Hello,

We are a start-up that wants to put a drink-serving robot into hotel bars. It has two arms and a head, and it stands on a wheeled base. It pours wine for guests and hands them the glass, while an operator sees through it and steers it over our wireless network. We expect to build 20 a year. The first ones must be with bar staff soon, and we will want changes after that.

It works indoors on level floors, in narrow aisles behind and between furniture. It must move in any direction without turning first, at 0.5 m/s or more, and notice obstacles. Please keep it under 1.4 m tall and within 700 x 700 mm on the floor. Two people have to lift it over a step, so it should weigh 45 kg.

Each hand carries 1.5 kg at 500 mm from the shoulder. One holds a full Bordeaux bottle, 75 mm across, 325 mm long and 1.25 kg. The other holds a stemmed glass, 72 mm across the bowl and 157 mm high. For seated guests the shoulders should come down by at least 200 mm, and it should be able to bow by 45 degrees. Wine will get spilt over the hands.

It runs on 24 V and must last 3 hours on a charge at an average of 160 W. Staff need a 22 mm emergency stop button to IEC 60947-5-1 that they can reach from behind. When it is pressed, the robot must hold its pose and keep hold of the bottle. It must not fall over when it stops in a hurry.

Our contract maker does sheet metal, welding, turning, grinding and milling, and has regular suppliers for castings, mouldings, extrusions, printed plastics, rubber, springs, circuit boards and finishing.

Best regards

# The design

**1. What a full bottle at arm's length asks**

- Shoulder: 1.5 kg at the 554 mm grip gives 1.5 x 9.81 x 0.554 = 8 N m. An arm of about 5.9 kg, centred some 190 mm out, adds 11, so 19 N m.
- Hip: about 25 kg lies above it with both hands loaded. I estimate 80 N m in a full bow, to be tested.
- Stopping: I limit the driven base to 0.8 m/s². With the centre of mass about 0.5 m up, that acts like a shift of 0.5 x 0.8 / 9.81 = 41 mm. In an emergency stop the wheel brakes give about 1.4 m/s², which makes it 71 mm.
- Power off: every joint that carries weight must lock by itself.

**2. Moving sideways in an aisle**

Two driven wheels with castors must turn before they can go sideways. Four omni wheels need suspension to keep all of them on the floor. Three omni wheels do neither, so I take three of 203 mm, each on a 7 N m gear motor with a brake. At 340 deg/s they give 0.60 m/s. If the tail wheel alone pushes 53 kg sideways at 0.8 m/s², it needs 53 x 0.8 x 0.1 = 4.2 N m.

The wheels lean 19 degrees with their pods. This brings each front contact point about 27 mm inward, which costs some stability. The front contacts lie 82 mm ahead of the base's centre. A ball castor 133 mm further forward, 2 mm off the floor, catches a forward tip. The 4.8 kg battery sits behind the column to balance the arms.

**3. Coming down to a seated guest, and bowing**

A telescopic column would lower the shoulders but needs a separate tilt joint to bow. A single hinge at the base would bow, but at 45 degrees it throws the shoulders 773 x sin 45° = 547 mm forward, far past the front wheels. A column folding at ankle, knee and hip does both and keeps the torso over the wheels.

The links are 250 and 215 mm. Folded to 60 degrees either side of upright, they lower the shoulders by half of 465 mm, or 232 mm. The hip then lies 186 mm behind the knee, and the knee carries 25 x 9.81 x 0.186 = 46 N m plus about 5 for the thigh.

Each joint is a fork of 8 mm aluminium plates round a tongue of 10 mm cheeks. One cheek holds the drive, the other a ball bearing on a floating stub, so the drive's bearing is not alone. If one shin plate took 136 N m at its window, the stress would be 136,000 / 6,880 = 20 MPa. Two 6 mm dowels, 32 mm apart, join each thigh plate to its bridge. At 80 N m on one plate each carries 2.5 kN, or 88 MPa in shear.

**4. Twelve strong joints from three drives**

A planetary gear with 0.25 degrees of backlash at the shoulder would let the bottle wander by 2.4 mm. Belts ahead of a reducer need room beside the joint. I choose strain wave reducers with coaxial frameless motors. At the waist and in the arms the cables run through their hollow shafts, and in every drive a tube fixed to the output brings its angle back to a sensor.

| Joint | Needs, N m | Reducer rated / peak | Motor x ratio, before losses | Brake x ratio |
|---|---|---|---|---|
| Ankle, knee | 129, 136 (estimates) | 137 / 190 (driver's limit) | 1.4 x 160 = 224 | 512 |
| Hip (and waist) | 80 (estimate) | 67 / 176 | 0.8 x 160 = 128 | 208 |
| Shoulder, upper-arm twist, elbow | up to 19 | 24 / 54 | 0.42 x 100 = 42 | 60 |

While the robot stands upright, the waist turns about a vertical axis and works mainly against inertia. Forearm, wrist and neck use one bought 4 N m hollow servo with a brake. At the wrist the payload asks 1.5 x 9.81 x 0.114 = 1.7 N m, which leaves 2.3 for the hand itself.

**5. A bottle in one hand and a stem in the other**

A two-jaw gripper holds the bottle, but a stemmed glass wants its stem between two fingers and a thumb on the bowl. So each hand has four fingers and a thumb. A motor at each of the 28 knuckles would not fit. One worm servo per digit bends the root, and crossed 0.8 mm steel cords between equal drums bend the other knuckles alike.

In the bottle grip, 0.8 N m acts on levers of 46, 48 and 19 mm if the tip takes all the load. That gives 7 N per finger and 28 N for four. With the bottle upright and friction of 0.5 on both sides they hold 28 N against 15 N. With wine on the pads, friction must stay above 15 / 56 = 0.27, which has to be tried. Tilted, the bottle's weight also turns it in the hand, which is to be tested. In this grip the cord tension stays below 0.8 / 0.0064 = 125 N plus preload; the cords' strength and their life on 12 mm drums have still to be worked out. Silicone pads give the friction, and the worm locks without power.

**6. Seeing, stopping and spilt wine**

- Two cameras, 76 mm apart, look through smoked lenses. Ten ultrasonic sensors in the base watch ahead, behind, straight to each side, and obliquely ahead and back.
- A 24 V, 20 Ah battery feeds a fused power board. Each contact of the stop button on the back opens one of two relays in series. The drives lose power and the brakes close.
- One 7 mm trunk cable climbs the column, crossing ankle, knee and hip on their axes. A 4.5 mm cable runs through each arm's hollow joints.
- The hand's board sits in a closed compartment.

**7. Twenty sets a year, with changes expected**

The skin has 33 different nylon pieces. Moulding them would mean tools for 20 sets a year, and new tools after each change. Sintering needs none, and allows bosses and undercuts.

- Shells: sintered PA12 with 2.5 mm walls, filled and painted.
- Frames: 6061 plate, laser cut, with seats and edges milled where they locate something.
- Dowelled plates: screwed together first, then reamed as a set, so the bores stay in line.
- Shoulder and elbow brackets, palms and finger links: milled. Two drives square to each other need true faces.
- Housings, stubs and forearm tubes: turned, with bores and bearing seats cut in one chucking where they must run true.
- Wrist and neck brackets and the camera bar: 5052 sheet, bent and then drilled.
- Bought: reducers, motors, brakes, bearings, servos, wheels, battery, computer, cameras and sensors.

**8. Order of assembly and service**

1. Build and test each drive on the bench.
2. Build each digit on its frame, and screw it into the palm.
3. Build each upper arm, and each forearm with its hand, threading the cable before the shells close.
4. Build the column from the waist down, since each fork closes round the tongue above it.
5. Fit castor, wheels and column to the chassis, then power board, cowl and battery.
6. Add torso frame and head, close the torso, and fit the arms.
7. Set joint zeros, then test brakes, stop and pouring.

For service, the battery comes out through a rear door with four screws, after two more in its strap.

**9. Check against the brief**

- Height: met, 1,260 mm upright.
- Floor space: met, about 620 x 625 mm.
- Mass 45 kg: missed. The links add up to about 50 kg. With the 4.8 kg battery out, two people lift about 45 kg, but taking it out means undoing six screws. Its door and strap need hand catches instead, which have still to be worked out: fingers must reach them beside the battery, and they must hold it in a hurried stop. Would that do for you?
- Speed: 0.60 m/s by gearing, and any direction by layout; to be tested loaded.
- Obstacles: missed for table edges, otherwise to be tested. Six sensors that look ahead, behind and obliquely back would miss what stands straight to the side or obliquely ahead, though the robot can drive both ways. So each front cowl carries one sensor for each of these directions, and the power board has ten inputs. All sit within 210 mm of the floor, so only the operator sees table edges; the torso needs sensors for these, which aren't in the model yet.
- Operator's view and wireless control: cameras and a computer with wireless LAN are fitted; to be tested.
- Payload and reach: 554 mm and 19 of 24 N m at the shoulder; grip and pouring to be tested.
- Lowering: met by geometry, 232 mm; the controller must keep the limbs clear.
- Bow of 45 degrees: the hip's range is 80. Torque and balance are to be tested.
- Three hours: not shown. 24 x 20 / 160 = 3.0 h, with no reserve for ageing or the protection board's cut-off. The battery needs more capacity, which adds mass; to be sized and tested.
- Emergency stop: the 22 mm button is fitted at the back (its order must still call for IEC 60947-5-1), and the brakes of the twelve strong joints exceed their estimated loads. The servos' brakes and the grip are to be tested.
- Not falling over: to be tested. An emergency stop uses 71 of the 82 mm between the base's centre and the front contacts, so balance depends on the controller as well as the castor. The stop cuts the drives, so while the base moves the controller already keeps the centre of mass at least 20 mm behind the base's centre, even if the torso has to move back and the arms have to be drawn in. It doesn't drive off before that is done. That leaves 82 + 20 = 102 mm, enough for a centre of mass up to 0.102 x 9.81 / 1.4 = 0.71 m high.
- Spilt wine: to be tested. The board is shut in, but no sealing is specified yet for finger actuators and wrist servos; they need sealed versions or covers.
- Twenty a year with changes: met by processes without moulds; not costed. Lead times for the first ones must be asked.

Still open: ankle and knee have almost no margin over their rated torque in the worst pose, and a full bow takes the hip past its rating (80 against 67 N m), though not its peak. Before release these loads and the reducers' life must be calculated; a joint that falls short needs a larger reducer. No joint has a hard stop, and a runaway arm could strike a guest even inside its range; the monitor described here must watch the arms too. In ankle, knee and hip a runaway could crush a hand or tip the robot even inside their ranges, where stops wouldn't help. Protection from this is missed: a monitor separate from the controller must cut the drives' power as soon as one of them turns too fast or its torque departs from what the pose needs, and before the centre of mass comes so far forward that the stop itself would tip the robot. Its sensors, limits and reaction time have still to be worked out and tried. Trade-offs I accept: with the head turned more than 15 degrees, the controller narrows its nod to clear the collar. The hand must open to take or release the glass.

The model that follows doesn't yet have the monitor, the torso's sensors, the larger battery, the sealing of the hands' drives or the battery catches. Please let no robot near staff or guests before the monitor and the torso's sensors are in, and before these, the base's ten sensors and the driving limit are tested. The battery catches can come later if you agree; until then, undo the six screws before each lift.

design.py (build123d, millimetres) builds the pieces and their assembly, and ends with product, the parts list, where each made piece names the folder of its shop programs. Its other words: bodies: what moves as one, the first standing still; joins: how the copies of a body hold; joints: a tree, each at 0 in the pose drawn; loops: pins that close a linkage; couples: gears, screws, belts and cables; rolls: how it runs on the floor; cables: drawn only; order: each copy with the way it comes from, and how far; show: about six seconds of the product at work; along: threaded on before the wire is fixed; yearly: how many are made in a year; spec: the ratings, loads, sizes and flows of such a product; drives: what moves each axis; tools: tool points with their payload; tolerances: datums, sizes and fits that matter, by piece. Part 1 of 4:

FILE: design.py
"""A drink-serving humanoid with 28 joints on one folding column and three omni wheels."""

import math
from collections import defaultdict
from functools import cache
from types import SimpleNamespace

from build123d import *


# ---- Skeleton. Each link has its own frame: origin on its joint, z along the link, y to the back.
ANKLE_Y, ANKLE_Z = 30, 180
SHIN, THIGH = 250, 215
SHOULDER_X, SHOULDER_Z = 231, 226  # from the waist's output face
UPPER_ARM, FOREARM = 232, 220

# ---- Axes: range from the upright stand with hanging arms, and the angle in the pouring pose. The controller ends each range; there are no hard stops.
# It also folds the column with the torso over the wheels, holds the base to 0.8 m/s2 (the wheel brakes give 1.4), keeps the centre of mass at least 20 mm behind the base's centre while it drives,
# narrows the nod of a head that is turned more than 15 degrees, and keeps the limbs apart; the ranges are given joint by joint
RANGE = {"ankle": (0, 60), "knee": (0, 120), "hip": (-10, 80), "waist": (-60, 60), "neck yaw": (-45, 45), "neck pitch": (-30, 30),
         "shoulder pitch": (-40, 140), "shoulder roll": (-5, 85), "arm twist": (-80, 80), "elbow": (0, 120), "forearm twist": (-120, 120),
         "wrist": (-45, 45), "digit": (0, 90)}
POSE = {"ankle": 18, "knee": 34, "hip": 16, "waist": 0, "neck yaw": -10, "neck pitch": 18}
ARM_POSE = {"left": {"shoulder pitch": 41, "shoulder roll": 19, "arm twist": 30, "elbow": 79, "forearm twist": 47, "wrist": 7},
            "right": {"shoulder pitch": -5, "shoulder roll": 8, "arm twist": 27, "elbow": 81, "forearm twist": -95, "wrist": -1}}
DIGITS = ("thumb", "index finger", "middle finger", "ring finger", "little finger")
GRIP = {"left": dict(zip(DIGITS, (18.6, 46.5, 46.5, 46.5, 46.5))), "right": dict(zip(DIGITS, (19.4, 54, 37, 37, 62)))}  # the bend of each digit at its root
SIDES = {"left": 1, "right": -1}

# ---- Skins. A row is (z, half width, front y, back y, fullness) and may end in a shift along x
WALL, SEAM, GAP, PANEL_T = 2.5, 0.6, 3, 3  # PANEL_T: the wall under a switch's nut
COWL_ROWS = [(21, 148, -212, 168, 2.4), (42, 186, -254, 202, 2.35), (75, 217, -280, 224, 2.3), (120, 243, -288, 236, 2.35), (175, 258, -266, 238, 2.6),
             (230, 251, -222, 230, 2.7), (280, 231, -160, 210, 2.7), (310, 208, -112, 182, 2.8), (328, 182, -66, 146, 3), (335, 160, -30, 116, 3)]
SKIRT_LAND = 1.5  # the flat under the bumper's rim
RECESS_BACK_Y, RECESS_FRONT_Y = 108, -300
RECESS_BACK = [(108, 105), (128, 170), (150, 240), (159, 350)]  # half width and height of the column's recess, at its two ends
RECESS_FRONT = [(96, 105), (114, 170), (145, 240), (156, 350)]  # wide enough for the shin to lean its full range
DECK_Z = 130  # the bumper's top
RECESS_SIDE = [(-310, DECK_Z), (-110, DECK_Z), (-20, 114), (RECESS_BACK_Y, 114)]  # its floor, from the bumper back
NOSE_ROWS = COWL_ROWS[:3] + [(92, 222, -282, 226, 2.3), (108, 216, -274, 222, 2.3), (120, 203, -257, 214, 2.35), (127, 185, -233, 206, 2.45), (DECK_Z, 164, -204, 200, 2.6)]
NOSE_SIDE = [(-228, 80), (-228, 115)]  # how far the cheeks' inner walls reach down beside it
POD_R, POD_LIFT, POD_FLARE, POD_LENGTH, POD_EDGE, POD_CAP, POD_DOME_R, SKIRT_Z = 110, 3, 7, 104, 8, 32, 390, 13  # from the middle of the wheel inside
TOE_SIDE = [(-156, 122), (-153, 165), (-124, 197), (-22, 133), (-22, 110)]  # behind its ridge it falls away under the leaning shin
TOE_PLAN = [(65, -158), (81, -124), (81, -20)]
BUMPER_HALF, CHEEK_SEAM_Y, DOOR_HALF, DOOR_Y = 110, 86, 140, 113  # where the cowl is parted
DOOR_WIDE, DOOR_WIDE_Z = 170, 130  # above its sill the door opens over the battery strap's screws
TRAY_HALF, TRAY_Y, TRAY_Z = 150, -168, (109, 200)
SHIN_ROWS = [(-63, 104, -63, 63, 7), (25, 106, -62, 63, 6.5), (90, 126, -58, 67, 4.5), (160, 140, -60, 70, 4.5), (220, 145, -63, 66, 4.5), (314, 144, -64, 64, 4.5)]
THIGH_ROWS = [(-68, 79, -68, 68, 6), (8, 79, -68, 68, 6), (36, 95, -69, 68, 4), (68, 115, -70, 68, 3.2), (110, 133, -70, 68, 3), (150, 139, -67, 65, 2.8),
              (190, 137, -57, 57, 3), (266, 131, -51, 51, 3.2)]
SHIN_END, KNEE_EAR, KNEE_TONGUE, HIP_EAR, HIP_TONGUE, KNEE_NOTCH = 63, 64, 68, 51, 58, 52  # radii of the links' round ends; KNEE_NOTCH: how far the shin's front is cut down below the knee's axis
TONGUE_HALF, FORK_HALF, HIP_FORK_HALF, PELVIS_REACH = 81, 84, 88, 74
PELVIS_ROWS = [(-58, 73, -58, 58, 4), (20, 74, -62, 60, 3.6), (45, 92, -66, 64, 3), (72, 106, -70, 70, 2.7), (90, 112, -72, 72, 2.6), (100, 109, -71, 71, 2.6)]
SHIELD_ROWS = [(-24, 24, -50, 0, 3), (-8, 34, -62, 0, 3), (20, 47, -68, 0, 3.6), (60, 55, -73, 0, 4), (97, 50, -75, 0, 4)]  # raised panel on the pelvis
BELLY_ROWS = [(21, 110, -72, 72, 2.7), (54, 119, -82, 78, 2.7), (100, 128, -95, 87, 2.7), (150, 128, -100, 90, 2.7)]
CHEST_ROWS = [(54, 136, -88, 84, 2.8), (62, 143, -91, 87, 2.8), (100, 160, -102, 94, 2.9), (150, 177, -109, 99, 3), (210, 184, -105, 100, 3.2), (260, 183, -90, 94, 3.4),
              (286, 176, -78, 87, 3.2), (300, 152, -68, 82, 2.8), (314, 118, -56, 77, 2.4), (328, 90, -42, 72, 2.2)]
CHEST_HALF = 172  # the flats for the shoulders
RIB_ARCH = [(-126, 50), (-106, 92), (0, 128), (106, 92), (126, 50)]
COLLAR_AT, COLLAR_R, COLLAR_BAND, COLLAR_BAND_HALF = (0, -24, 378), 113, 20, 52
NAPE_AT, NAPE_R = (0, 38, 408), 115  # hollow that lets the head look up
BADGE_Z, BADGE_Y, BADGE_D, BADGE_RING_D, BADGE_T = 167, -112, 74, 102, 2
HEAD_ROWS = [(-22, 103, -120, 96, 2.1), (212, 103, -120, 96, 2.25)]
CHIN, CROWN = 118, 92  # heights of the head's two domes
EAR_Y, EAR_Z, EAR_X, EAR_D, EAR_T, EAR_SPIGOT, EAR_RING = 0, 112, 100, 72, 13, 60, 6
# The glasses wrap round an upright axis and stand off the face. Their outlines are rows of (length round from the nose, z, corner radius)
GLASSES_Y, GLASSES_R, FRAME_T, LENS_R, LENS_T, LENS_LEDGE = -24, 104, 5, 106.5, 1.5, 1.5
GLASSES = [(-4, 96, 0), (4, 96, 12), (32, 103.5, 90), (76, 103.5, 60), (104, 110, 80), (154, 113, 0), (154, 106, 0), (108, 102.5, 30), (88, 95, 14), (81, 75, 20), (52, 61, 34), (19, 66, 12),
           (7, 87, 4), (-4, 87, 0)]
LENS = [(11, 88, 3), (34, 96, 40), (84, 96, 5), (78, 77, 17), (51, 64.5, 31), (21, 69, 9)]
NOSE_PAD, TEMPLE_PAD = (6, 88, 95), (-52, -39, 106.5, 111.5)  # where they are glued to the face: half width or y from and to, and z from and to
HOOD_R, HOOD_HALF, HOOD_EDGE, HOOD_STRETCH, CHEEK_R, HOOD_END = 60, 62, 46, 1.6, 40, 28  # HOOD_END: degrees above level
CHEEK_DISC_D, CREASE, GROOVE = 68, 1, 1.6  # the round panel on each face of a hood; depth of a crease, and its width round the panel
BALL_GAP, SOCKET_R, SOCKET_Z = 1.5, 47, -60
BALL_MOUTH, BALL_SLOT, BALL_SLOT_END = (42, 186), 11, 224  # angles from outward over the top: under the hood the ball is open for its posts, and slotted for the yoke
UPPER_ARM_ROWS = [(-276, 51, -44, 44, 3, -4), (-187, 51, -42, 47, 2.1, -3.5), (-155, 53.5, -47.5, 51, 2.15, -2.5), (-115, 56, -52, 54, 2.1, -2), (-84, 55, -54, 54, 2, -1.5), (-70, 50, -50, 50, 2, 0),
                  (-62, 47, -47, 47, 2, 0)]
FOREARM_ROWS = [(-173, 30, -30, 30, 2), (-169, 37, -37, 37, 2), (-156, 43, -43, 43, 2), (-128, 49, -48, 49, 2.1), (-100, 52, -50, 52, 2.3), (-83, 53, -43, 53, 2.5), (-66, 53, -17, 53, 2.8),
                (-48, 52, 10, 52, 2.8), (-30, 48, 20, 51, 2.6), (-16, 40, 28, 50, 2.4)]  # from the cuff over the belly, and down into the crook
ELBOW_CHEEK_ROWS = [(-146, 8, -4, 8, 2.4, 30), (-126, 21, -17, 22, 2.6, 30), (-98, 26, -23, 36, 2.8, 30), (-70, 28, -20, 44, 3.1, 30), (-48, 28, -19, 46, 3.3, 30), (-34, 28, -30, 46, 2.9, 30),
                    (-18, 28, -42, 46, 2.6, 30), (46, 28, -46, 46, 2.6, 30)]  # the forearm's ear, which laps the outside of the elbow
ELBOW_R, ELBOW_CHEEK_R, ELBOW_GAP = 44, 46, 1.5
ELBOW_LAP = 30  # the upper arm ends here across the elbow, and the forearm's cheek takes over
CAP_D, CAP_HOLE, CAP_T, CAP_IN_X, CAP_OUT_X = 46, 42, 5, 55.5, 58.5

# ---- Screws: ISO metric coarse in medium clearance holes, all set with medium thread lock
CLEAR = {2: 2.4, 2.5: 2.9, 3: 3.4, 4: 4.5, 5: 5.5}
PITCH = {2: 0.4, 2.5: 0.45, 3: 0.5, 4: 0.7, 5: 0.8}
CAP_HEAD = {2: (3.8, 2, 1.5), 2.5: (4.5, 2.5, 2), 3: (5.5, 3, 2.5), 4: (7, 4, 3), 5: (8.5, 5, 4)}  # ISO 4762: across, high, key
BUTTON_HEAD = {3: (5.7, 1.65, 2), 4: (7.6, 2.2, 2.5), 5: (9.5, 2.75, 3)}  # ISO 7380
TAPPING_D, TAPPING_PILOT, TAPPING_LONG = 2.9, 2.3, 16
BOSS_FLOOR = 4  # plastic under a shell screw's head
INSERT = (4, 5, 8)  # heat-set: thread, outside, length
DOWEL, ARM_DOWEL = (6, 20), (4, 12)  # ISO 2338, m6 in H7, pressed in with retaining compound so that none creeps out of its open hole
FLANGE_DOWEL, DIAMOND_PLAY, DIAMOND_LAND = (6, 12), 0.03, 1.8  # a diamond pin: half of it is the pressed shank, half the head
SLIP, PRESS, BOND, SEAT_BOND = 0.05, 0.02, 0.05, 0.03  # on diameter; pressed shafts and pins are ground, and the last is for retaining compound round a bearing

# ---- Joint drives, in three sizes. z = 0 is the output face, the motor lies toward -z
SHIELD_T, SHIELD_FRONT, SHIELD_BACK, FLOOR_T = 2.5, 2, 1.5, 6


def drive_size(**sizes):
    d = SimpleNamespace(**sizes)
    d.case_z = -d.long - SHIELD_T
    d.seat_z = d.case_z - d.flange
    d.stack_z = d.case_z - SHIELD_BACK - 1 - d.coil
    d.floor_z = d.stack_z - d.stack - d.coil - 1
    d.back_z = d.floor_z - FLOOR_T
    d.wave_z = -d.long + SHIELD_FRONT + 1
    d.tie_long = d.bolt_long - 10
    d.lead_in_brake = d.lead_r < d.brake_d / 2
    return d


# rated and peak are the reducer's, in N m; the driver's 10 A hold the largest to a lower peak.
ARM_DRIVE = drive_size(name="Arm", size=17, ratio=100, rated=24, peak=54, od=70, long=24, ring=13, pcd=62, bolts=6, bolt=3, bolt_long=30, out_d=46, out_pcd=34, out_bolt=4, cup_d=50.8,
                       pilot=54, motor_d=50, stack=14, coil=4, gap_d=35, rotor_bore=26, case_d=55, flange=4, plate=8, brake_d=50, lead_r=21)
HIP_DRIVE = drive_size(name="Hip", size=25, ratio=160, rated=67, peak=176, od=85, long=36, ring=18, pcd=76, bolts=12, bolt=4, bolt_long=40, out_d=58, out_pcd=44, out_bolt=5, cup_d=63.5,
                       pilot=67, motor_d=60, stack=18, coil=5, gap_d=43, rotor_bore=33, case_d=66, flange=5, plate=10, brake_d=56, lead_r=21, fork_r=34)
LEG_DRIVE = drive_size(name="Leg", size=32, ratio=160, rated=137, peak=190, od=112, long=43, ring=22, pcd=101, bolts=12, bolt=4, bolt_long=45, out_d=72, out_pcd=57, out_bolt=5, cup_d=81.3,
                       pilot=85, motor_d=85, stack=13, coil=5.5, gap_d=63, rotor_bore=51, case_d=91, flange=5, plate=10, brake_d=71, lead_r=38.5, fork_r=38)
OUT_THREAD, SPIGOT_D, SPIGOT_H, FLANGE_DOWEL_AT = 10, 18, 2, (0, 14.5)
ROTOR_BEARING, PIVOT_BEARING = (17, 26, 5), (25, 37, 7)  # 6803 and 6805, with rubber seals on both sides: bore, outside, width
INNER_RING = {ROTOR_BEARING: 19.9, PIVOT_BEARING: 28.8}
ROTOR_SHOULDER_R, ROTOR_LAND_R = 11.5, 9.75  # where the rotor bearings' outer and inner rings bear
SHAFT_END_D, SHAFT_FLATS, SHAFT_BORE, WAVE_T, AIR_GAP = 16, 15.2, 11, 5, 0.6
JOURNAL_FIT, FLOAT = 0.01, 0.4  # a fixed bearing's journal is so much over size; a floating one's so much under, with room at its shoulder
TUBE_D, TUBE_BORE, TUBE_SEAT, TUBE_FIT = 10, 8.5, 8, 0.03
TUBE_BUSH = (12, 10)  # outside and length of the PTFE-lined bush that steadies the tube and shuts the reducer's grease in
BRAKE_T, BRAKE_PCD, BRAKE_HUB_D, BRAKE_LUG = 10, 42, 20, 4
# The output encoder: a diametral magnet in the board's hole, clear of the brake's steel, gives 45 to 110 mT at the sensor beside it
RING_D, RING_T, RING_DROP, SENSOR_R = 15, 5, 18.5, 11.2
LEAD_HOLE, LEAD_BEND, LEAD_PAD_R = 4.5, 11, 22.7  # the motor's lead: its hole, its bend round a brake, and its pads on the driver board
BRAKE_SOCKET, BRAKE_LEAD_D = (22.9, 347.5), 1.5  # radius and angle on the driver board
BOARD_T, DRIVER_D, DRIVER_HOLE = 1.6, 54, 16

# ---- Column
FORK_X, FORK_T = 85, 8
CHEEK_HALF, CHEEK_SCREW, SHORT_CHEEK, LONG_CHEEK, BRIDGE_T = 44, 32, 72, 118, 10
CHEEK_X = FORK_X + HIP_DRIVE.seat_z  # outer face of an idle cheek; a driven one stands at its drive's seat
WEB_Z, WEB_SCREWS, BRIDGE_SCREWS, BRIDGE_DOWELS = (75, 155), (88, 142), (-28, 0, 28), (-16, 16)
CHEEK_DOWEL, CHEEK_DOWEL_DEEP = 16, 12
STUB_FLANGE_T, STUB_D, STUB_BORE = 8, 28, 14
CHEEK_WINDOW = (-3.5, 0, 50, 62)  # in the deck between a leg drive's cheeks
KNEE_RING_WAY = LEG_DRIVE.od + 4  # the opening round the knee reducer in the shin's left ear
SHIN_SHELL_SCREWS = [(-20, 62), (20, 62), (0, 172)]
THIGH_SHELL_SCREWS, THIGH_CHEEK_SCREWS = [(-20, 153), (20, 153)], [(-18, 88), (18, 88)]
PELVIS_SCREW_X, PELVIS_POSTS = 20, [(-64, 74), (64, 74)]
TRUNK_D, ARM_CABLE_D, SIGNAL_D, PHASE_D, LEAD_D, FINGER_LEAD_D = 7, 4.5, 4, 3.5, 2.5, 1.5
TRUNK_X, WRIST_CABLE_X, DROP_R, DROP_ANGLE, DROP_GAP = -24, -29, 18, 60, 8
KNEE_SLOT_OVER = 10  # degrees that the trunk's slot runs past the knee's range, since the trunk lies behind the shin's web

# ---- Torso and head
TORSO_HALF, CHEST_PLATE_T, FLOOR_HALF, FLOOR_SCREW, ACCESS_D = 42, 4, 62, 52, 10
FLOOR_MID = HIP_DRIVE.plate / 2 - HIP_DRIVE.seat_z  # the waist has a hip drive, whose bearing takes the upper body's tilting moment
PITCH_X = 165  # output face of the shoulder pitch drive
SHOULDER_PLATE_X, SHOULDER_PLATE_HALF, SHOULDER_SCREW = PITCH_X + ARM_DRIVE.seat_z, 44, 30
NECK_Z, NECK_T, NECK_HALF, NECK_SCREW = 272, 6, 45, 34
CHEST_WINDOWS = [(0, 235, 150, 50), (0, 100, 70, 52), (-84, 172, 26, 40), (84, 172, 26, 40)]  # x, z, width, height
BACK_SCREWS, TORSO_POSTS = [(-106, 250), (106, 250), (-60, 72), (60, 72)], [(-62, 247), (62, 247), (-102, 80), (102, 80)]
COMPUTER, COMPUTER_Z, COMPUTER_SCREWS = (104, 70, 26), 156, [(-59, 0), (59, 0)]
HUB_BOARD, HUB_BOARD_Z, HUB_BOARD_POSTS, HUB_SPACER = (96, 60), 172, [(x, y) for x in (-43, 43) for y in (-25, 25)], 5
FAN, FAN_T, FAN_HOLES, VENTS, VENT_SIZE = 50, 10, 40, (138, 150, 162, 174, 186), (70, 5)
STOP_Z, STOP_Y, STOP_HOLE, STOP_PAD = 222, 101, 22.3, 60  # 22 mm panel hole of IEC 60947-5-1
BAR_T, BAR_R, BAR_HALF, BAR_FRONT, BAR_BACK, BAR_TOP, BAR_TAIL = 4, 4, 52, -71, 48, 98, 76
CAMERA, CAMERA_X, CAMERA_Z, CAMERA_SCREW, CAMERA_LENS, EYE_D = (28, 28, 16), 38, 80, 9, (14, 12), 22
SKULL_SCREWS, HEAD_POSTS = [(-14, 66), (14, 66)], [(-72, 56), (72, 56), (0, 178)]

# ---- Arms
DRIVE_MID = ARM_DRIVE.plate / 2 - ARM_DRIVE.seat_z  # from an output face to the middle of the plate that carries the drive
RING_R, YOKE_T, YOKE_HALF, YOKE_WIDE, YOKE_NOTCH, BUSH_BORE = 37, 6, 28, 23, 13, 7
HOOD_POSTS, HOOD_SCREW = [(-46, 19), (-30, 30)], 25
TWIST_Z, BRACKET_T, BRACKET_R, HUB_R = -52, 8, 12, 23
ROLL_HALF, ROLL_FOOT_BACK, ROLL_SLOT = 21, 32, (8, 12, 20)  # the cable way: its width, and the heights of its two round ends
BALL_FRONT_SCREWS, BALL_BACK_X = [(-14, -25), (14, -25)], 10
SIDE_Y, SIDE_T, SIDE_TOP_X, SIDE_TOP_DOWEL, SIDE_LOW_Z, SIDE_SHELL_Z = 38, 4, 17, 10, (-140, -160), (-102, -124)
RIB_PLAY, ELBOW_FORK_Z, ELBOW_FORK = 0.3, -197, (18, 31, 10)  # the rib in the upper arm's shell: its width, the y that it reaches, and its height
ELBOW_PLATE_TOP, ELBOW_NOTCH, UPPER_ARM_POSTS = -135, (14, 18), [(-28, -146), (28, -146)]
FOREARM_FOOT_Z, ELBOW_BRACKET_HALF, FOREARM_FLANGE, FOREARM_PCD, FOREARM_TUBE = -88, 14, (66, 5), 58, (50, 46)
ELBOW_BRACKET_ROOT, ELBOW_BRACKET_BLEND, ELBOW_BRACKET_BORE = 4, 9, 22
FOREARM_SCREW_X, FOREARM_POSTS = (-10, 2), [(35, -112), (-35, -112), (-32, -150)]

# ---- Servo actuators of forearm, wrist and neck, and their two brackets
SERVO_D, SERVO_LONG, SERVO_PCD, SERVO_PILOT, SERVO_OUT_D, SERVO_OUT, SERVO_OUT_PCD, SERVO_SPIGOT, SERVO_BORE = 44, 44, 37, 28, 24, 8, 17, 10, 6
WRIST_T, WRIST_R, WRIST_X, WRIST_RISE, SWING_RISE, SWING_HALF, SWING_SCREW = 4, 4, 20, 42, 34, 13, 12

# ---- Hands: origin on the wrist axis, z toward the finger tips, the palm faces -y
PALM_HALF, PALM_END, PALM_FACE, PALM_BACK, PALM_WALL, PALM_CORNER, HEEL_T, PALM_RIB, COVER_T = 62, 106, -12.5, 17, 5, 4.5, 6, 4.5, 1.5
KNUCKLE_Z, FINGER_X = 118, (-37, -7, 23, 53)
THUMB_Y, THUMB_Z, THUMB_X, THUMB_NOTCH, NOTCH_WALL = -37, 51, {"left": -55, "right": 35}, {"left": -32, "right": 28}, 3
COVER_SCREWS = [(s * x, z) for x, z in ((17, SWING_RISE + HEEL_T / 2), (PALM_HALF - PALM_WALL / 2, 98)) for s in (1, -1)]
PHALANX, TIP, FINGER_W, FINGER_H, KNUCKLE_R, LAP_END, LAP_GAP = 42, 28, 10, 10, 7.5, 12, 0.3
# Two crossed steel cords run from a drum at one knuckle to a like drum at the next, so that all knuckles of a digit bend alike
DRUM_R, DRUM_W, DRUM_RIM_R, DRUM_RIM_T, CORD_D, CORD_LANES = 6, 2.2, 7, 0.8, 0.8, (5.7, 6.7)
ANCHOR_D, ANCHOR_R, ANCHORS_BEHIND, ANCHORS_AHEAD = 1.8, 5.3, (205, 245), (-65, -25)  # keyholes for the cords' swaged balls; angles from the straight finger toward the palm
PAD_T, PAD_SQUEEZE, PAD, TIP_PAD, PALM_PAD = 1.5, 0.2, (9, 18), (9, 14), (104, 16)
KNUCKLE_PIN = (3, 4.5, 4, 3.8, 5.5, 1.2)  # shouldered and pressed home: diameter and length of the pressed end, of the journal, and of the head
FRAME_BACK, FRAME_THICK, FRAME_NOSE_T, FRAME_FOOT, FRAME_STEP, FRAME_TAIL = -9.5, 7, 2, 8, -16, -48  # a digit's frame
FRAME_SCREWS, ACTUATOR_SCREWS = {"finger": (-21, -43), "thumb": (-32, -43)}, [(-26.5, -4), (-37.5, 4)]
ACTUATOR_T, ACTUATOR_TOP, ACTUATOR_THREAD, ACTUATOR_SHAFT, CROSS_PIN = 10, -13, 6.5, 5, (2, 14)
HAND_BOARD, HAND_BOARD_HOLES, HAND_SPACER, HAND_CABLE, FINGER_SOCKET_PITCH, LEAD_NOTCH = (68, 16), [(-29.5, 0), (29.5, 0)], 3, (-22.5, 4), 10, (6, 4)
HEEL_BUSH = (4.8, 7.5)  # its bore, and its hole
BOTTLE, BOTTLE_AT = [(0, 8), (28, 8), (33, 0), (37.5, 3), (37.5, 200), (34, 218), (24, 234), (15, 248), (13.5, 309), (15, 311), (15, 325), (0, 325)], (60, 102)
GLASS_BOWL_R, GLASS_RIM_R, GLASS_BOWL_H, GLASS_STEM, GLASS_FOOT, GLASS_LEAN = 36, 32, 82, (7, 72), (66, 3), 18
GLASS_WALL, WINE_LEVEL = 1.5, 48

# ---- Base
CHASSIS_T, CHASSIS_Z = 8, ANKLE_Z - SHORT_CHEEK
WHEEL_AT, WHEEL_YAW, TAIL_WHEEL_Y, CAMBER = (250, -88), 13, 292, 19  # each wheel lies in line with its pod, whose axis points ahead and down
WHEEL_D, WHEEL_W, HUB_Z, ROLLERS, ROLLER_LONG, WHEEL_WEB = 203, 30, 36, 16, 25, 6
CHASSIS_FRONT = [(24, -234), (42, -212), (135, -212), (158, -188), (150, -138)]
CHASSIS_FLANK = [(212, -4), (208, 88), (166, 160), (138, 191), (112, 191), (84, 204)]
PRONG_END, PRONG_ROOT, PRONG_GAP = 19, 105, 74  # the chassis's fork round each motor, inward from the middle of the wheel
CHASSIS_WINDOWS = [(0, -114, 170, 128), (0, 146, 190, 44), (-125, 44, 110, 84), (98, 30, 64, 76)]
WHEEL_MOUNT_T, WHEEL_MOUNT_R, WHEEL_MOUNT_HALF, WHEEL_MOUNT_SCREW, WHEEL_MOUNT_SCREW_IN = 15, 31, 56, 46, 31
WHEEL_MOTOR_D, WHEEL_MOTOR_LONG, WHEEL_MOTOR_PCD, WHEEL_MOTOR_PILOT, AXLE_D, AXLE_FLAT, AXLE_LONG = 70, 60, 48, 32, 12, 5, 42
BATTERY, BATTERY_Y, STRAP_Y, STRAP_W, STRAP_T, STRAP_FOOT = (266, 72, 160), 154, 148, 24, 3, 24
BATTERY_STOP_X, BATTERY_PLAY = {-1: 110, 1: 70}, 0.4  # the pins before and behind it
FOAM, FOAM_X, FOAM_SQUEEZED = (40, 22, 5), 108, 3.3
POWER_BOARD, POWER_BOARD_AT, POWER_BOARD_POSTS, POWER_SPACER = (70, 106), (168, 31), [(x, y) for x in (-30, 30) for y in (-48, 48)], 6
POWER_PLUGS = {"battery": (-17, 47), "upper body": (2, 32.4), "column": (14, 28.5), "wheel 1": (25.5, 26), "wheel 2": (25.5, 32.5), "wheel 3": (25.5, 39), "switch": (-30, 10.75),
               "trunk": (-23.75, -39), "wheel CAN": (-6.75, -39), "sonars 1": (-13.75, -48.5), "sonars 2": (13.75, -48.5)}  # middles of the power board's connectors
LUG_T, LUG_W, LUG_END = 10, 30, 10
COWL_LUGS = [((60, -198), (0, -1)), ((136, -196), (0.87, -0.5)), ((192, 52), (1, 0)), ((182, 104), (1, 0)), ((162, 136), (1, 0))]  # screw, and the way to the wall
COWL_POST, DOOR_SILL, DOOR_POST, DOOR_POST_LONG = (205, 285), (130, 191), (161, 290), 18  # x and z of the posts that tie the panels; x and y of the door's lower screws
# The ball under the nose stands just off the floor, and catches the robot if it tips over its front wheels
CASTOR_Y, CASTOR_LIFT, CASTOR_BALL, CASTOR_OUT, CASTOR_CUP, CASTOR_RIM, CASTOR_LIP = -215, 2, 15, 9.5, (24, 12), (31, 2), 4.4
CASTOR_POST_D, CASTOR_POST_BORE, CASTOR_PCD = 30, (20, 60), 20
SONAR_D, SONAR_LONG, SONAR_PAD = 16, 14, 22
SONARS = [((29, -210, 20), (0, -1, 0)), ((233, 135, 190), (0.8, 0.6, 0)), ((118, 225, 210), (0, 1, 0)),
          ((256, 60, 201), (1, 0, 0)), ((172, -238, 148), (0.6, -0.8, 0))]  # the left five; the first pair shows under the bumper, the last two pairs sit in the front cowls
PANEL_Y, PANEL_Z, SWITCH_X, SWITCH_HOLE, SOCKET_HOLE = 221, 268, 24, 19, 16


# ================================================================ Shapes that many pieces share
X, Y, Z = Vector(1, 0, 0), Vector(0, 1, 0), Vector(0, 0, 1)
FOOT = (Align.CENTER, Align.CENTER, Align.MIN)
FAR = 500


def polar(r, angle):
    return r * math.cos(math.radians(angle)), r * math.sin(math.radians(angle))


def circle_of(diameter, count, start=0):
    return [polar(diameter / 2, start + k * 360 / count) for k in range(count)]


def section(z, half, front, back, fullness, x=0):
    """A rounded outline across the link at height z."""
    points = []
    for angle in range(30, 390, 15):
        u, v = polar(1, angle)
        r = (abs(u) ** fullness + abs(v) ** fullness) ** (-1 / fullness)
        points.append((x + half * r * u, (front + back + (back - front) * r * v) / 2, z))
    return Wire([Edge.make_spline(points, periodic=True, parameters=list(range(len(points) + 1)))])


def closed(row, depth, pinch):
    """Rows that round an end off over depth. pinch 1 gives a dome, less a barrel about x."""
    z, half, front, back, *rest = row
    y = (front + back) / 2
    return [(z + depth * (1 - math.sqrt(1 - f * f)), half * (f if pinch == 1 else 1 - pinch * (1 - f) ** 1.5), y + (front - y) * f, y + (back - y) * f, *rest)
            for f in (0.1, 0.2, 0.3, 0.4, 0.5, 0.6, 0.7, 0.8, 0.87, 0.93, 0.97, 0.99, 1)]


def even(rows, count=26):
    """Rows at even steps, on curves that pass through the given ones and never overshoot them."""
    steps = [math.hypot(b[0] - a[0], max(abs(v - u) for u, v in zip(a[1:4], b[1:4]))) for a, b in zip(rows, rows[1:])]
    rates = [[(v - u) / h for u, v in zip(a, b)] for a, b, h in zip(rows, rows[1:], steps)]
    slopes = [rates[0], *([2 * p * q / (p + q) if p * q > 0 else 0 for p, q in zip(a, b)] for a, b in zip(rates, rates[1:])), rates[-1]]
    for i in range(count):
        s, k = i * sum(steps) / (count - 1), 0
        while k < len(steps) - 1 and s > steps[k]:
            s, k = s - steps[k], k + 1
        t, h = s / steps[k], steps[k]
        yield [(1 + 2 * t) * (1 - t) ** 2 * a + t * (1 - t) ** 2 * h * p + t * t * (3 - 2 * t) * b + t * t * (t - 1) * h * q
               for a, b, p, q in zip(rows[k], rows[k + 1], slopes[k], slopes[k + 1])]


def lofted(rows, wall=0, low=None, high=None):
    """A smooth solid through the rows, or the room one wall inside it. An end is (depth, pinch), "flat", or None where the room is open."""
    def inset(k, i):
        a, b = rows[max(k - 1, 0)], rows[min(k + 1, len(rows) - 1)]
        return wall * math.hypot(1, (b[i] - a[i]) / (b[0] - a[0]))
    laid = [(r[0], r[1] - inset(k, 1), r[2] + inset(k, 2), r[3] - inset(k, 3), *r[4:]) for k, r in enumerate(rows)]
    for way, end in ((1, low), (-1, high)):
        first, *rest = laid[::way]
        first = (first[0] + way * (wall if end else -(wall > 0)), *first[1:])
        laid = ((closed(first, way * (end[0] - wall), end[1]) if isinstance(end, tuple) else [first]) + rest)[::way]
    return Solid.make_loft([section(*row) for row in even(laid)])


def prism(points, plane, start, end):
    """A polygon on a plane, drawn out from start to end along the plane's normal."""
    face = Face(Wire.make_polygon([plane.offset(start).from_local_coords(p) for p in points]))
    return Solid.extrude(face, plane.z_dir * (end - start))


def sweep_of(z, r, first, last, x0, x1):
    """The room that a limb of half depth r takes as it swings about the x axis at height z; angles run from +y toward +z."""
    with BuildPart() as room:
        with BuildSketch(Plane.YZ.offset(min(x0, x1))):
            with Locations((0, z)):
                Polygon((0, 0), polar(FAR, first), polar(FAR, (first + last) / 2), polar(FAR, last), align=None)
            offset(amount=r)
        extrude(amount=abs(x1 - x0))
    return room.part


def rod(at, way, d, length):
    return Solid.make_cylinder(d / 2, length, Plane(at, z_dir=way))


def block(x0, x1, y0, y1, z0, z1):
    return Solid.make_box(abs(x1 - x0), abs(y1 - y0), abs(z1 - z0), Plane((min(x0, x1), min(y0, y1), min(z0, z1))))


def turned(points):
    """A solid of revolution about z from (radius, z) corners."""
    return Solid.revolve(Face(Wire.make_polygon([(r, 0, z) for r, z in points])), 360, Axis.Z)


def at(origin, z_way, x_way=None):
    return Plane(origin, x_dir=x_way, z_dir=z_way).location


def lifted(spots, z):
    return [(x, y, z) for x, y in spots]


def drill(spots, d, depth=FAR, way=-Z):
    """Holes in the piece that is being built. A hole at a thread's major diameter is tapped."""
    add([rod(p, way, d, depth) for p in spots], mode=Mode.SUBTRACT)


def tap(spots, d, depth, way=-Z):
    """Blind threads, with the tap drill three pitches deeper."""
    core, end = (d - PITCH[d]) / 2, depth + 3 * PITCH[d]
    hole = turned([(0, 0), (d / 2, 0), (d / 2, depth), (core, depth), (core, end), (0, end + 0.6 * core)])
    add([hole.moved(at(p, way)) for p in spots], mode=Mode.SUBTRACT)


def ream(spots, d, depth, way=-Z):
    """Blind holes for dowels, 1 mm deeper than these go."""
    hole = turned([(0, 0), (d / 2, 0), (d / 2, depth + 1), (0, depth + 1 + 0.3 * d)])
    add([hole.moved(at(p, way)) for p in spots], mode=Mode.SUBTRACT)


def lathe_piece(points):
    with BuildPart() as piece:
        with BuildSketch(Plane.XZ):
            Polygon(*points, align=None)
        revolve(axis=Axis.Z)
    return piece.part


def ring(bore, outside, z0, z1):
    return lathe_piece([(bore / 2, z0), (outside / 2, z0), (outside / 2, z1), (bore / 2, z1)])


def mirrored(shape):
    with BuildPart() as part:
        add(shape.mirror(Plane.YZ))
    return part.part


# ================================================================ Skins: wall = 0 gives the outside, a wall the room within
WHEEL_Z = (WHEEL_D - WHEEL_W) / 2 * math.cos(math.radians(CAMBER)) + WHEEL_W / 2
WHEEL_PLANS = [Pos(*WHEEL_AT) * Rot(0, 0, -WHEEL_YAW), Pos(0, TAIL_WHEEL_Y) * Rot(0, 0, 90), Pos(-WHEEL_AT[0], WHEEL_AT[1]) * Rot(0, 0, 180 + WHEEL_YAW)]  # x points outward
ON_AXLE = Pos(0, 0, WHEEL_Z) * Rot(0, CAMBER, 0) * at((-HUB_Z, 0, 0), X, Y)  # on the motor's face, with z along its shaft
WHEEL_FRAMES = [plan * ON_AXLE for plan in WHEEL_PLANS]


@cache
def pod(wall):
    """A drum round a wheel, under a domed cap. It widens inward, so that its underside is level."""
    r, long, slope = POD_R - wall, POD_LENGTH + 12 * wall, math.tan(math.radians(POD_FLARE))
    with BuildPart() as drum:
        with Locations(Pos(0, POD_LIFT, HUB_Z) * Rot(POD_FLARE - CAMBER, 0, 0) * Pos(0, 0, -long)):
            Cone(r + slope * long, r - slope * 2 * POD_CAP, long + 2 * POD_CAP, rotation=(0, 0, -90), align=FOOT)
        with Locations((0, 0, HUB_Z + POD_CAP - POD_DOME_R)):
            Sphere(POD_DOME_R - wall, rotation=(0, 0, -90), mode=Mode.INTERSECT)
        fillet(drum.faces().filter_by(GeomType.SPHERE).edges().sort_by(SortBy.LENGTH)[-1], POD_EDGE - wall)
    return drum.part


def recess(wall):
    """The room between the cheeks: the column's, and before it the bumper's."""
    ends = []
    for y, flank in ((RECESS_BACK_Y + GAP + 1, RECESS_BACK), (RECESS_FRONT_Y, RECESS_FRONT)):
        left, right = ([(s * (half + wall), y, z) for half, z in flank] for s in (1, -1))
        ends.append(Wire([Edge.make_spline(left), Edge.make_line(left[-1], right[-1]), Edge.make_spline(right[::-1]), Edge.make_line(right[0], left[0])]))
    floor, nose = ([(y + wall, z - wall) for y, z in side] for side in (RECESS_SIDE, [(-FAR, NOSE_SIDE[0][1]), *NOSE_SIDE, (TRAY_Y, NOSE_SIDE[-1][1])]))
    half = BUMPER_HALF + SEAM / 2 + wall
    column = Solid.make_loft(ends, ruled=True) & prism(floor + [(floor[-1][0], FAR), (floor[0][0], FAR)], Plane.YZ, -FAR, FAR)
    return column.fuse(prism(nose + [(nose[-1][0], TRAY_Z[1]), (nose[0][0], TRAY_Z[1])], Plane.YZ, -half, half))


@cache
def cowl_skin(wall=0):
    """With the left and the tail pod; the right quarters are the left ones mirrored."""
    with BuildPart() as skin:
        add([lofted(COWL_ROWS, wall, high="flat"), *(pod(wall).moved(frame) for frame in WHEEL_FRAMES[:2])])
        add([recess(wall), block(-FAR, FAR, -FAR, FAR, -FAR, SKIRT_Z - wall)], mode=Mode.SUBTRACT)
        plan = [(x - wall, y + wall * (1 if y < -100 else -1)) for x, y in TOE_PLAN]
        side = [(y + wall * (1 if y < -100 else -1), z - wall * 1.3) for y, z in TOE_SIDE]
        add(prism(side, Plane.YZ, -FAR, FAR) & prism(plan + [(-x, y) for x, y in plan[::-1]], Plane.XY, RECESS_SIDE[-1][1] - wall - 1, FAR))
    return skin.part


def nose_skin(wall=0):
    return lofted(NOSE_ROWS, wall, high="flat")


@cache
def shin_skin(wall=0):
    with BuildPart() as skin:
        add(lofted(SHIN_ROWS, wall, low=(SHIN_END, 0.12), high=(KNEE_EAR, 0.2)))
        x = FORK_HALF + wall
        add(sweep_of(SHIN, KNEE_TONGUE + GAP + wall, 90 - RANGE["knee"][1], 90, -x, x), mode=Mode.SUBTRACT)
        add(block(-x, x, -FAR, 0, SHIN - KNEE_NOTCH - wall, FAR), mode=Mode.SUBTRACT)
    return skin.part


@cache
def thigh_skin(wall=0):
    with BuildPart() as skin:
        add(lofted(THIGH_ROWS, wall, low=(KNEE_TONGUE, 0.12), high=(HIP_EAR, 0.16)))
        for s in (1, -1):
            add(sweep_of(0, KNEE_EAR + 2 * GAP + wall, -90, RANGE["knee"][1] - 90, s * (TONGUE_HALF - wall), s * FAR), mode=Mode.SUBTRACT)
        x = HIP_FORK_HALF + wall
        add(sweep_of(THIGH, PELVIS_REACH + wall, 90 + RANGE["hip"][0], 90 + RANGE["hip"][1], -x, x), mode=Mode.SUBTRACT)
    return skin.part


@cache
def pelvis_skin(wall=0):
    with BuildPart() as skin:
        add(lofted(PELVIS_ROWS, wall, low=(HIP_TONGUE, 0.1)))
        if not wall:
            add(lofted(SHIELD_ROWS))
        for s in (1, -1):
            add(sweep_of(0, HIP_EAR + 2 * GAP + wall, -90 - RANGE["hip"][1], -90 - RANGE["hip"][0], s * (HIP_FORK_HALF - GAP - wall), s * FAR), mode=Mode.SUBTRACT)
    return skin.part


@cache
def torso_skin(wall=0):
    with BuildPart() as arch:
        with BuildSketch(Plane.XZ):
            with BuildLine():
                Spline(*[(x * (1 + wall / RIB_ARCH[-1][0]), z + wall * (z > RIB_ARCH[0][1])) for x, z in RIB_ARCH])
                Line((RIB_ARCH[0][0] - wall, RIB_ARCH[0][1]), (RIB_ARCH[-1][0] + wall, RIB_ARCH[-1][1]))
            make_face()
        extrude(amount=FAR, both=True)
    with BuildPart() as skin:
        add(lofted(CHEST_ROWS, wall, low="flat", high="flat"))
        add(block(wall - CHEST_HALF, CHEST_HALF - wall, -FAR, FAR, 0, FAR), mode=Mode.INTERSECT)
        add(arch.part, mode=Mode.SUBTRACT)
        add(lofted(BELLY_ROWS, wall))
        with Locations(NAPE_AT):
            Sphere(NAPE_R + wall, mode=Mode.SUBTRACT)
        if not wall:
            add(rod((0, BADGE_Y, BADGE_Z), Y, BADGE_RING_D, 20))
    return skin.part


@cache
def head_skin(wall=0):
    return lofted(HEAD_ROWS, wall, low=(CHIN, 1), high=(CROWN, 1))


def barrel(inset, arc=360):
    """The shoulder's ball: a well rounded drum about the roll axis, or its outer half."""
    with BuildPart() as drum:
        with BuildSketch(Plane.YZ):
            RectangleRounded(2 * (HOOD_HALF - inset), 2 * (HOOD_R - inset), HOOD_EDGE - inset)
            split(bisect_by=Plane.XZ, keep=Keep.BOTTOM)
        revolve(axis=Axis.Y, revolution_arc=arc)
    return drum.part


@cache
def hood_skin(wall=0):
    """Its inner half is drawn out, and curves in to the chest."""
    stretch = Matrix([[HOOD_STRETCH, 0, 0, 0], [0, 1, 0, 0], [0, 0, 1, 0]])
    with BuildPart() as skin:
        add([barrel(wall, 180), barrel(wall, 180).mirror(Plane.YZ).transform_geometry(stretch)])
        split(bisect_by=Plane.YZ.offset(CHEST_HALF + BALL_GAP - SHOULDER_X - wall))
    return skin.part


@cache
def ball_skin(wall=0):
    with BuildPart() as skin:
        add(barrel(WALL + BALL_GAP + wall))
        add(rod((0, 0, 0), -Z, 2 * (SOCKET_R - wall), wall - SOCKET_Z))
    return skin.part


@cache
def upper_arm_skin(wall=0):
    with BuildPart() as skin:
        add(lofted(UPPER_ARM_ROWS, wall, low=(ELBOW_R, 0.4)))
        add(rod((ELBOW_LAP - wall, 0, -UPPER_ARM), X, 2 * (ELBOW_CHEEK_R + 2 * GAP + wall), FAR), mode=Mode.SUBTRACT)
        if not wall:
            add(rod((-CAP_IN_X, 0, -UPPER_ARM), X, CAP_D + 2, CAP_T * 2))
    return skin.part


@cache
def forearm_skin(wall=0):
    lap = ELBOW_LAP + ELBOW_GAP + wall
    with BuildPart() as skin:
        add(lofted(FOREARM_ROWS, wall, low="flat", high="flat"))
        add(rod((lap, 0, 0), -X, 2 * (ELBOW_R + GAP + wall), FAR), mode=Mode.SUBTRACT)
        add(lofted(ELBOW_CHEEK_ROWS, wall, high=(ELBOW_CHEEK_R, 0.5)) & block(lap, FAR, -FAR, FAR, -FAR, FAR))
        if not wall:
            add(rod((CAP_OUT_X, 0, 0), -X, CAP_D + 2, CAP_T * 2))
    return skin.part


# ================================================================ Shells: sintered nylon, cut from the skins
def hollow(skin, wall, bosses=()):
    """Adds a skin's shell to the piece that is being built; the bosses stay standing inside it."""
    add(skin())
    add(skin(wall).cut(*bosses) if bosses else skin(wall), mode=Mode.SUBTRACT)


def bosses_at(spots, way, d):
    return [rod(p, way, CLEAR[d] + 8, FAR) for p in spots]


def sink_screws(spots, way, d):
    """Clearance hole and counterbore in each boss, from the frame outward."""
    drill(spots, CLEAR[d], way=way)
    drill([Vector(p) + way * BOSS_FLOOR for p in spots], BUTTON_HEAD[d][0] + 1, way=way)


def posts_at(spots):
    return [rod((x, -FAR, z), Y, 10, 2 * FAR) for x, z in spots]


def part_halves(spots, spacing=0, long=TAPPING_LONG, y=0):
    """Parts a shell into front and back. Tapping screws pass from the back through its posts, so that none shows from the front."""
    add(block(-FAR, FAR, y - SEAM / 2, y + SEAM / 2, -FAR, FAR).cut(*posts_at(spots)), mode=Mode.SUBTRACT)
    drill([(x, y, z) for x, z in spots], TAPPING_PILOT, long - BOSS_FLOOR - spacing + 2, -Y)
    drill([(x, y, z) for x, z in spots], CLEAR[3], way=Y)
    drill([(x, y + spacing + BOSS_FLOOR, z) for x, z in spots], 6.5, way=Y)


def cut_from(shell, *box):
    with BuildPart() as piece:
        add(shell)
        add(block(*box), mode=Mode.INTERSECT)
    return piece.part


def sided(left_piece, side):
    return mirrored(left_piece) if side == "right" else left_piece


@cache
def half_of(shell, half):
    return cut_from(shell(), -FAR, FAR, 0, {"front": -FAR, "back": FAR}[half], -FAR, FAR)


def make_shell_half(shell, half, side="left"):
    return sided(half_of(shell, half), side)


def both_sides(spots):
    return [(s * p[0], *p[1:]) for p in spots for s in (1, -1)]


SONAR_SEATS = list(zip(both_sides([p for p, _ in SONARS]), both_sides([w for _, w in SONARS])))
LUG_SCREWS = both_sides([p for p, _ in COWL_LUGS])
DOOR_INSERTS = both_sides([(DOOR_POST[0], DOOR_Y, DOOR_POST[1])])
DOOR_SILL_SCREWS = both_sides([(*DOOR_SILL, CHASSIS_Z - CHASSIS_T / 2)])


def lugs_at(rows):
    under = CHASSIS_Z - CHASSIS_T
    return [block(-LUG_END, FAR, -LUG_W / 2, LUG_W / 2, under - LUG_T, under).moved(at((*p, 0), Z, (*way, 0))) for p, way in rows]


def cowl_seats(lugs, sonars):
    """Screw holes in the lugs, and pads for the ultrasonic sensors, in the panel that is being built."""
    under = CHASSIS_Z - CHASSIS_T - LUG_T
    r, deep = SONAR_D / 2 + 0.1, 3 * SONAR_LONG
    screw_hole = turned([(0, LUG_T), (CLEAR[4] / 2, LUG_T), (CLEAR[4] / 2, 0), (ACCESS_D / 2, 0), (ACCESS_D / 2, -under), (0, -under)])
    seat = turned([(0, deep), (SONAR_PAD / 2 - 1, deep), (SONAR_PAD / 2 - 1, 0), (r, 0), (r, -2 * SONAR_LONG), (0, -2 * SONAR_LONG)])
    add([rod(spot, -Vector(way), SONAR_PAD, SONAR_LONG + 2) for spot, way in sonars])
    add([*(screw_hole.moved(Pos(*p, under)) for p, _ in lugs), *(seat.moved(at(spot, way)) for spot, way in sonars)], mode=Mode.SUBTRACT)


@cache
def cowl_shell():
    panel = [((s * SWITCH_X, PANEL_Y, PANEL_Z), hole / 2 + 0.1) for s, hole in ((1, SWITCH_HOLE), (-1, SOCKET_HOLE))]  # flat pads for main switch and charging socket
    with BuildPart() as cowl:
        door_bosses = bosses_at(DOOR_SILL_SCREWS + [Vector(p) - Y * DOOR_POST_LONG for p in DOOR_INSERTS], Y, 4)
        hollow(cowl_skin, WALL, lugs_at(COWL_LUGS[1:]) + door_bosses + posts_at([COWL_POST]))
        sink_screws(DOOR_SILL_SCREWS + DOOR_INSERTS, Y, 4)
        cowl_seats(COWL_LUGS[1:], [SONAR_SEATS[2], *SONAR_SEATS[4:]])
        add([rod(p, -Y, 34, 20) for p, _ in panel])
        add([*(turned([(0, 10), (r, 10), (r, -PANEL_T), (14, -PANEL_T), (14, -24), (0, -24)]).moved(at(p, Y)) for p, r in panel), rod(DOOR_INSERTS[0], -Y, INSERT[1], INSERT[2] + 2),
             block(-CHEEK_X - GAP, CHEEK_X + GAP, ANKLE_Y - CHEEK_HALF - GAP, CHEEK_SEAM_Y, CHASSIS_Z, ANKLE_Z)], mode=Mode.SUBTRACT)
        part_halves([COWL_POST], y=CHEEK_SEAM_Y)
    return cowl.part


def tray_zone(seam):
    """The low part of the recess, which lies between the wheels and goes in with the bumper."""
    return block(-TRAY_HALF - seam, TRAY_HALF + seam, TRAY_Y - SEAM / 2 - seam, CHEEK_SEAM_Y, TRAY_Z[0] - seam, TRAY_Z[1] + seam)


def skirt_opening():
    """Trims the feather edge that the wall would have where the skirt curls under."""
    z, half, front, back, power = COWL_ROWS[0]
    return Solid.extrude(Face(section(z - 1, half - SKIRT_LAND, front + SKIRT_LAND, back - SKIRT_LAND, power)), Z * 2 * WALL)


def make_bumper():
    """The nose, which rolls over into the deck, and behind it the toe block and the tray."""
    (x, y), way = COWL_LUGS[0]
    lugs, notch, under, half = [((s * x, y), way) for s in (1, -1)], CASTOR_POST_D / 2 + 2, CHASSIS_Z - CHASSIS_T, BUMPER_HALF - SEAM / 2
    with BuildPart() as bumper:
        hollow(nose_skin, WALL, lugs_at(lugs))
        add(prism([(-FAR, 0), (TRAY_Y / 2, 0), (TRAY_Y + 1, under), (TRAY_Y + 1, FAR), (-FAR, FAR)], Plane.YZ, -half, half), mode=Mode.INTERSECT)
        add([rod((0, CASTOR_Y, 0), Z, 2 * notch, under), block(-notch, notch, CASTOR_Y, CASTOR_Y + 2 * notch, 0, under), skirt_opening()], mode=Mode.SUBTRACT)
        cowl_seats(lugs, SONAR_SEATS[:2])
        add(cowl_shell() & tray_zone(-SEAM / 2))
    return bumper.part


@cache
def left_front_cowl():
    with BuildPart() as quarter:
        add(cut_from(cowl_shell(), BUMPER_HALF + SEAM / 2, FAR, -FAR, CHEEK_SEAM_Y, 0, FAR))
        add(tray_zone(SEAM / 2), mode=Mode.SUBTRACT)
    return quarter.part


def door_zone(seam):
    return block(-DOOR_HALF - seam, DOOR_HALF + seam, DOOR_Y - seam, FAR, 0, FAR).fuse(block(-DOOR_WIDE - seam, DOOR_WIDE + seam, DOOR_Y - seam, FAR, DOOR_WIDE_Z - seam, FAR))


@cache
def left_rear_cowl():
    with BuildPart() as quarter:
        add(cut_from(cowl_shell(), SEAM / 2, FAR, CHEEK_SEAM_Y, FAR, 0, FAR))
        add(door_zone(SEAM).cut(rod(DOOR_INSERTS[0], -Y, CLEAR[4] + 6, SEAM + 1)), mode=Mode.SUBTRACT)  # the door bears on the post's end
    return quarter.part


def make_front_cowl(side):
    return sided(left_front_cowl(), side)


def make_rear_cowl(side):
    return sided(left_rear_cowl(), side)


def make_battery_door():
    with BuildPart() as door:
        add(cowl_shell())
        add(door_zone(0), mode=Mode.INTERSECT)
    return door.part


def cheek_x(d, s=1):
    """The outer face of a tongue's driven cheek, or for s = -1 of its idle one."""
    return FORK_X + d.seat_z if s > 0 else -CHEEK_X


def on_side(s, spots):
    return [(s * x, y, z) for x, y, z in spots]


SHIN_SCREWS = {s: [(s * (FORK_X + FORK_T), y, z) for y, z in SHIN_SHELL_SCREWS] for s in (1, -1)}
THIGH_SCREWS = {s: [*((s * (FORK_X + FORK_T), y, z) for y, z in THIGH_SHELL_SCREWS), *((cheek_x(LEG_DRIVE, s), y, z) for y, z in THIGH_CHEEK_SCREWS)] for s in (1, -1)}


def leg_shell(skin, seats):
    """Adds a leg link's shell, which is screwed to the frame from both sides."""
    hollow(skin, WALL, [boss for s in seats for boss in bosses_at(seats[s], s * X, 4)])
    for s in seats:
        sink_screws(seats[s], s * X, 4)


def fork_window(d, z, drop, x0, x1):
    """The opening in an ear's inner wall, which the fork's plate fills."""
    return rod((x0, 0, z), X, 2 * d.fork_r + 2, x1 - x0).fuse(block(x0, x1, -d.fork_r - 1, d.fork_r + 1, z - drop, z))


@cache
def shin_shell():
    with BuildPart() as shin:
        leg_shell(shin_skin, SHIN_SCREWS)
        add(fork_window(LEG_DRIVE, SHIN, SHIN / 2, -FORK_X - FORK_T, FORK_X + FORK_T), mode=Mode.SUBTRACT)
        drill([(0, 0, SHIN)], KNEE_RING_WAY, FORK_HALF + WALL, X)  # the knee reducer's ring turns with the thigh, clear of the ear's inner wall
        add(sweep_of(0, CHEEK_HALF + GAP, -90 - RANGE["ankle"][1], -90, -CHEEK_X - GAP, cheek_x(LEG_DRIVE) + GAP), mode=Mode.SUBTRACT)
        add(block(-SEAM / 2, SEAM / 2, -FAR, FAR, -FAR, FAR), mode=Mode.SUBTRACT)
    return shin.part


def make_shin_shell(side):
    return cut_from(shin_shell(), 0, SIDES[side] * FAR, -FAR, FAR, -FAR, FAR)

@cache
def thigh_shell():
    with BuildPart() as thigh:
        leg_shell(thigh_skin, THIGH_SCREWS)
        add([fork_window(HIP_DRIVE, THIGH, THIGH - LONG_CHEEK, *sorted((s * (FORK_X - 1), s * (FORK_X + FORK_T)))) for s in (1, -1)], mode=Mode.SUBTRACT)
        drill([(cheek_x(LEG_DRIVE), 0, 0)], LEG_DRIVE.od + 4, way=X)
        drill([(-CHEEK_X, 0, 0)], LEG_DRIVE.out_d + 4, way=-X)
        add(sweep_of(0, TRUNK_D, -90, RANGE["knee"][1] + KNEE_SLOT_OVER - 90, TRUNK_X - TRUNK_D, TRUNK_X + TRUNK_D), mode=Mode.SUBTRACT)  # cable ways
        add(block(TRUNK_X - TRUNK_D, TRUNK_X + TRUNK_D, 22, 52, LONG_CHEEK, THIGH), mode=Mode.SUBTRACT)
        add(block(-FAR, FAR, -SEAM / 2, SEAM / 2, -FAR, FAR), mode=Mode.SUBTRACT)
        # The seam down the front is a groove, since the halves must close from front and back to pass the knee drive
        add(block(-SEAM / 2, SEAM / 2, -FAR, -KNEE_TONGUE / 2, -FAR, FAR) - thigh_skin(SEAM), mode=Mode.SUBTRACT)
    return thigh.part


PELVIS_SCREWS = [(s * PELVIS_SCREW_X, CHEEK_HALF, SHORT_CHEEK + BRIDGE_T / 2) for s in (1, -1)]


@cache
def pelvis_shell():
    with BuildPart() as pelvis:
        hollow(pelvis_skin, WALL, bosses_at(PELVIS_SCREWS, Y, 4) + posts_at(PELVIS_POSTS))
        sink_screws(PELVIS_SCREWS, Y, 4)
        drill([(-FAR / 2, 0, 0)], HIP_DRIVE.od + 4, way=X)
        add(sweep_of(0, TRUNK_D, -50 - RANGE["hip"][1], -50 - RANGE["hip"][0], TRUNK_X - TRUNK_D, TRUNK_X + TRUNK_D), mode=Mode.SUBTRACT)  # cable way
        part_halves(PELVIS_POSTS)
    return pelvis.part


TORSO_SCREWS = [(x, TORSO_HALF + CHEST_PLATE_T, z) for x, z in BACK_SCREWS]


@cache
def torso_shell():
    with BuildPart() as band:  # a shallow facet under the chin
        with Locations(COLLAR_AT):
            Sphere(COLLAR_R + COLLAR_BAND)
        add(prism([(0, 0), (-COLLAR_BAND_HALF * 2, -160), (COLLAR_BAND_HALF * 2, -160)], Plane.XY, 0, FAR), mode=Mode.INTERSECT)
        add(lofted(CHEST_ROWS, CREASE, low="flat", high="flat"), mode=Mode.SUBTRACT)
    with BuildPart() as torso:
        hollow(torso_skin, WALL, bosses_at(TORSO_SCREWS, Y, 4) + posts_at(TORSO_POSTS))
        sink_screws(TORSO_SCREWS, Y, 4)
        add(band.part, mode=Mode.SUBTRACT)
        with Locations(COLLAR_AT):
            Sphere(COLLAR_R, mode=Mode.SUBTRACT)
        for s in (1, -1):
            drill([(s * SHOULDER_PLATE_X, 0, SHOULDER_Z)], ARM_DRIVE.od + 7, way=s * X)
        drill([(0, BADGE_Y, BADGE_Z)], BADGE_D + 0.4, BADGE_T - 0.5, Y)
        add(rod((0, STOP_Y, STOP_Z), -Y, STOP_PAD, 2 * PANEL_T + 2))  # stop button and vents
        drill([(0, STOP_Y - PANEL_T, STOP_Z)], STOP_PAD - 4 * PANEL_T, 20, -Y)
        drill([(0, TORSO_HALF, STOP_Z)], STOP_HOLE, way=Y)
        with BuildSketch(Plane.XZ.offset(-TORSO_HALF)) as vents:
            with Locations(*[(0, z) for z in VENTS]):
                SlotOverall(*VENT_SIZE)
        extrude(vents.sketch, amount=-FAR, mode=Mode.SUBTRACT)
        part_halves(TORSO_POSTS)
    return torso.part


HEAD_SCREWS = [(x, BAR_BACK, z) for x, z in SKULL_SCREWS]


@cache
def head_shell():
    with BuildPart() as head:
        hollow(head_skin, WALL, bosses_at(HEAD_SCREWS, Y, 3) + posts_at(HEAD_POSTS))
        sink_screws(HEAD_SCREWS, Y, 3)
        for s in (1, -1):  # seats of the ears
            add(rod((s * EAR_X, EAR_Y, EAR_Z), -s * X, EAR_D, 9))
            drill([(s * EAR_X, EAR_Y, EAR_Z)], EAR_D + 0.4, 20, s * X)
            drill([(s * EAR_X, EAR_Y, EAR_Z)], EAR_SPIGOT + 0.2, 20, -s * X)
        drill([(s * CAMERA_X, BAR_FRONT, CAMERA_Z) for s in (1, -1)], EYE_D, way=-Y)
        swing = RANGE["neck pitch"][1]
        add(sweep_of(0, SERVO_D / 2 + 2 * GAP, -90 - swing, -90 + swing, -38, 38), mode=Mode.SUBTRACT)
        part_halves(HEAD_POSTS)
    return head.part


def rounded(rows):
    with BuildSketch() as outline:
        Polygon(*[row[:2] for row in rows], align=None)
        for x, y, r in rows:
            if r:
                fillet(outline.vertices().sort_by_distance((x, y))[0], r)
    return outline.face()


def wrapped(outline, inner, outer):
    """A flat outline laid round the glasses' axis, as a wall between two radii with its edges square to it."""
    r, middle = LENS_R + LENS_T / 2, outline.bounding_box().center().X
    ends = [Wire([Edge.make_spline([(d * math.tan((p.X - middle) / r), -d, p.Y) for p in edge.positions([k / 6 for k in range(7)])]) for edge in outline.edges()])
            for d in (inner / 2, outer + 1)]
    wall = Solid.make_loft(ends, ruled=True) & turned([(inner, 0), (outer, 0), (outer, FAR), (inner, FAR)]).rotate(Axis.Z, 90)
    return wall.moved(Pos(0, GLASSES_Y) * Rot(0, 0, math.degrees(middle / r)))


def make_glasses_frame():
    lens, outer = rounded(LENS).outer_wire(), GLASSES_R + FRAME_T
    inside = rod((0, GLASSES_Y, 0), Z, 2 * GLASSES_R + 2, FAR)
    with BuildPart() as frame:
        add(wrapped(rounded(GLASSES).outer_wire(), GLASSES_R, outer))
        add([wrapped(lens.offset_2d(-LENS_LEDGE), GLASSES_R - 1, outer + 1), wrapped(lens.offset_2d(0.2), LENS_R, outer + 1)], mode=Mode.SUBTRACT)
        add([(pad & inside) - head_skin(-0.1) for pad in (block(0, NOSE_PAD[0], -FAR, -GLASSES_R, *NOSE_PAD[1:]), block(EAR_X / 2, FAR, *TEMPLE_PAD))])
        split(bisect_by=Plane.YZ)
        mirror(about=Plane.YZ)
    return frame.part


@cache
def left_lens():
    with BuildPart() as lens:
        add(wrapped(rounded(LENS).outer_wire(), LENS_R, LENS_R + LENS_T))
    return lens.part


def make_lens(side):
    return sided(left_lens(), side)
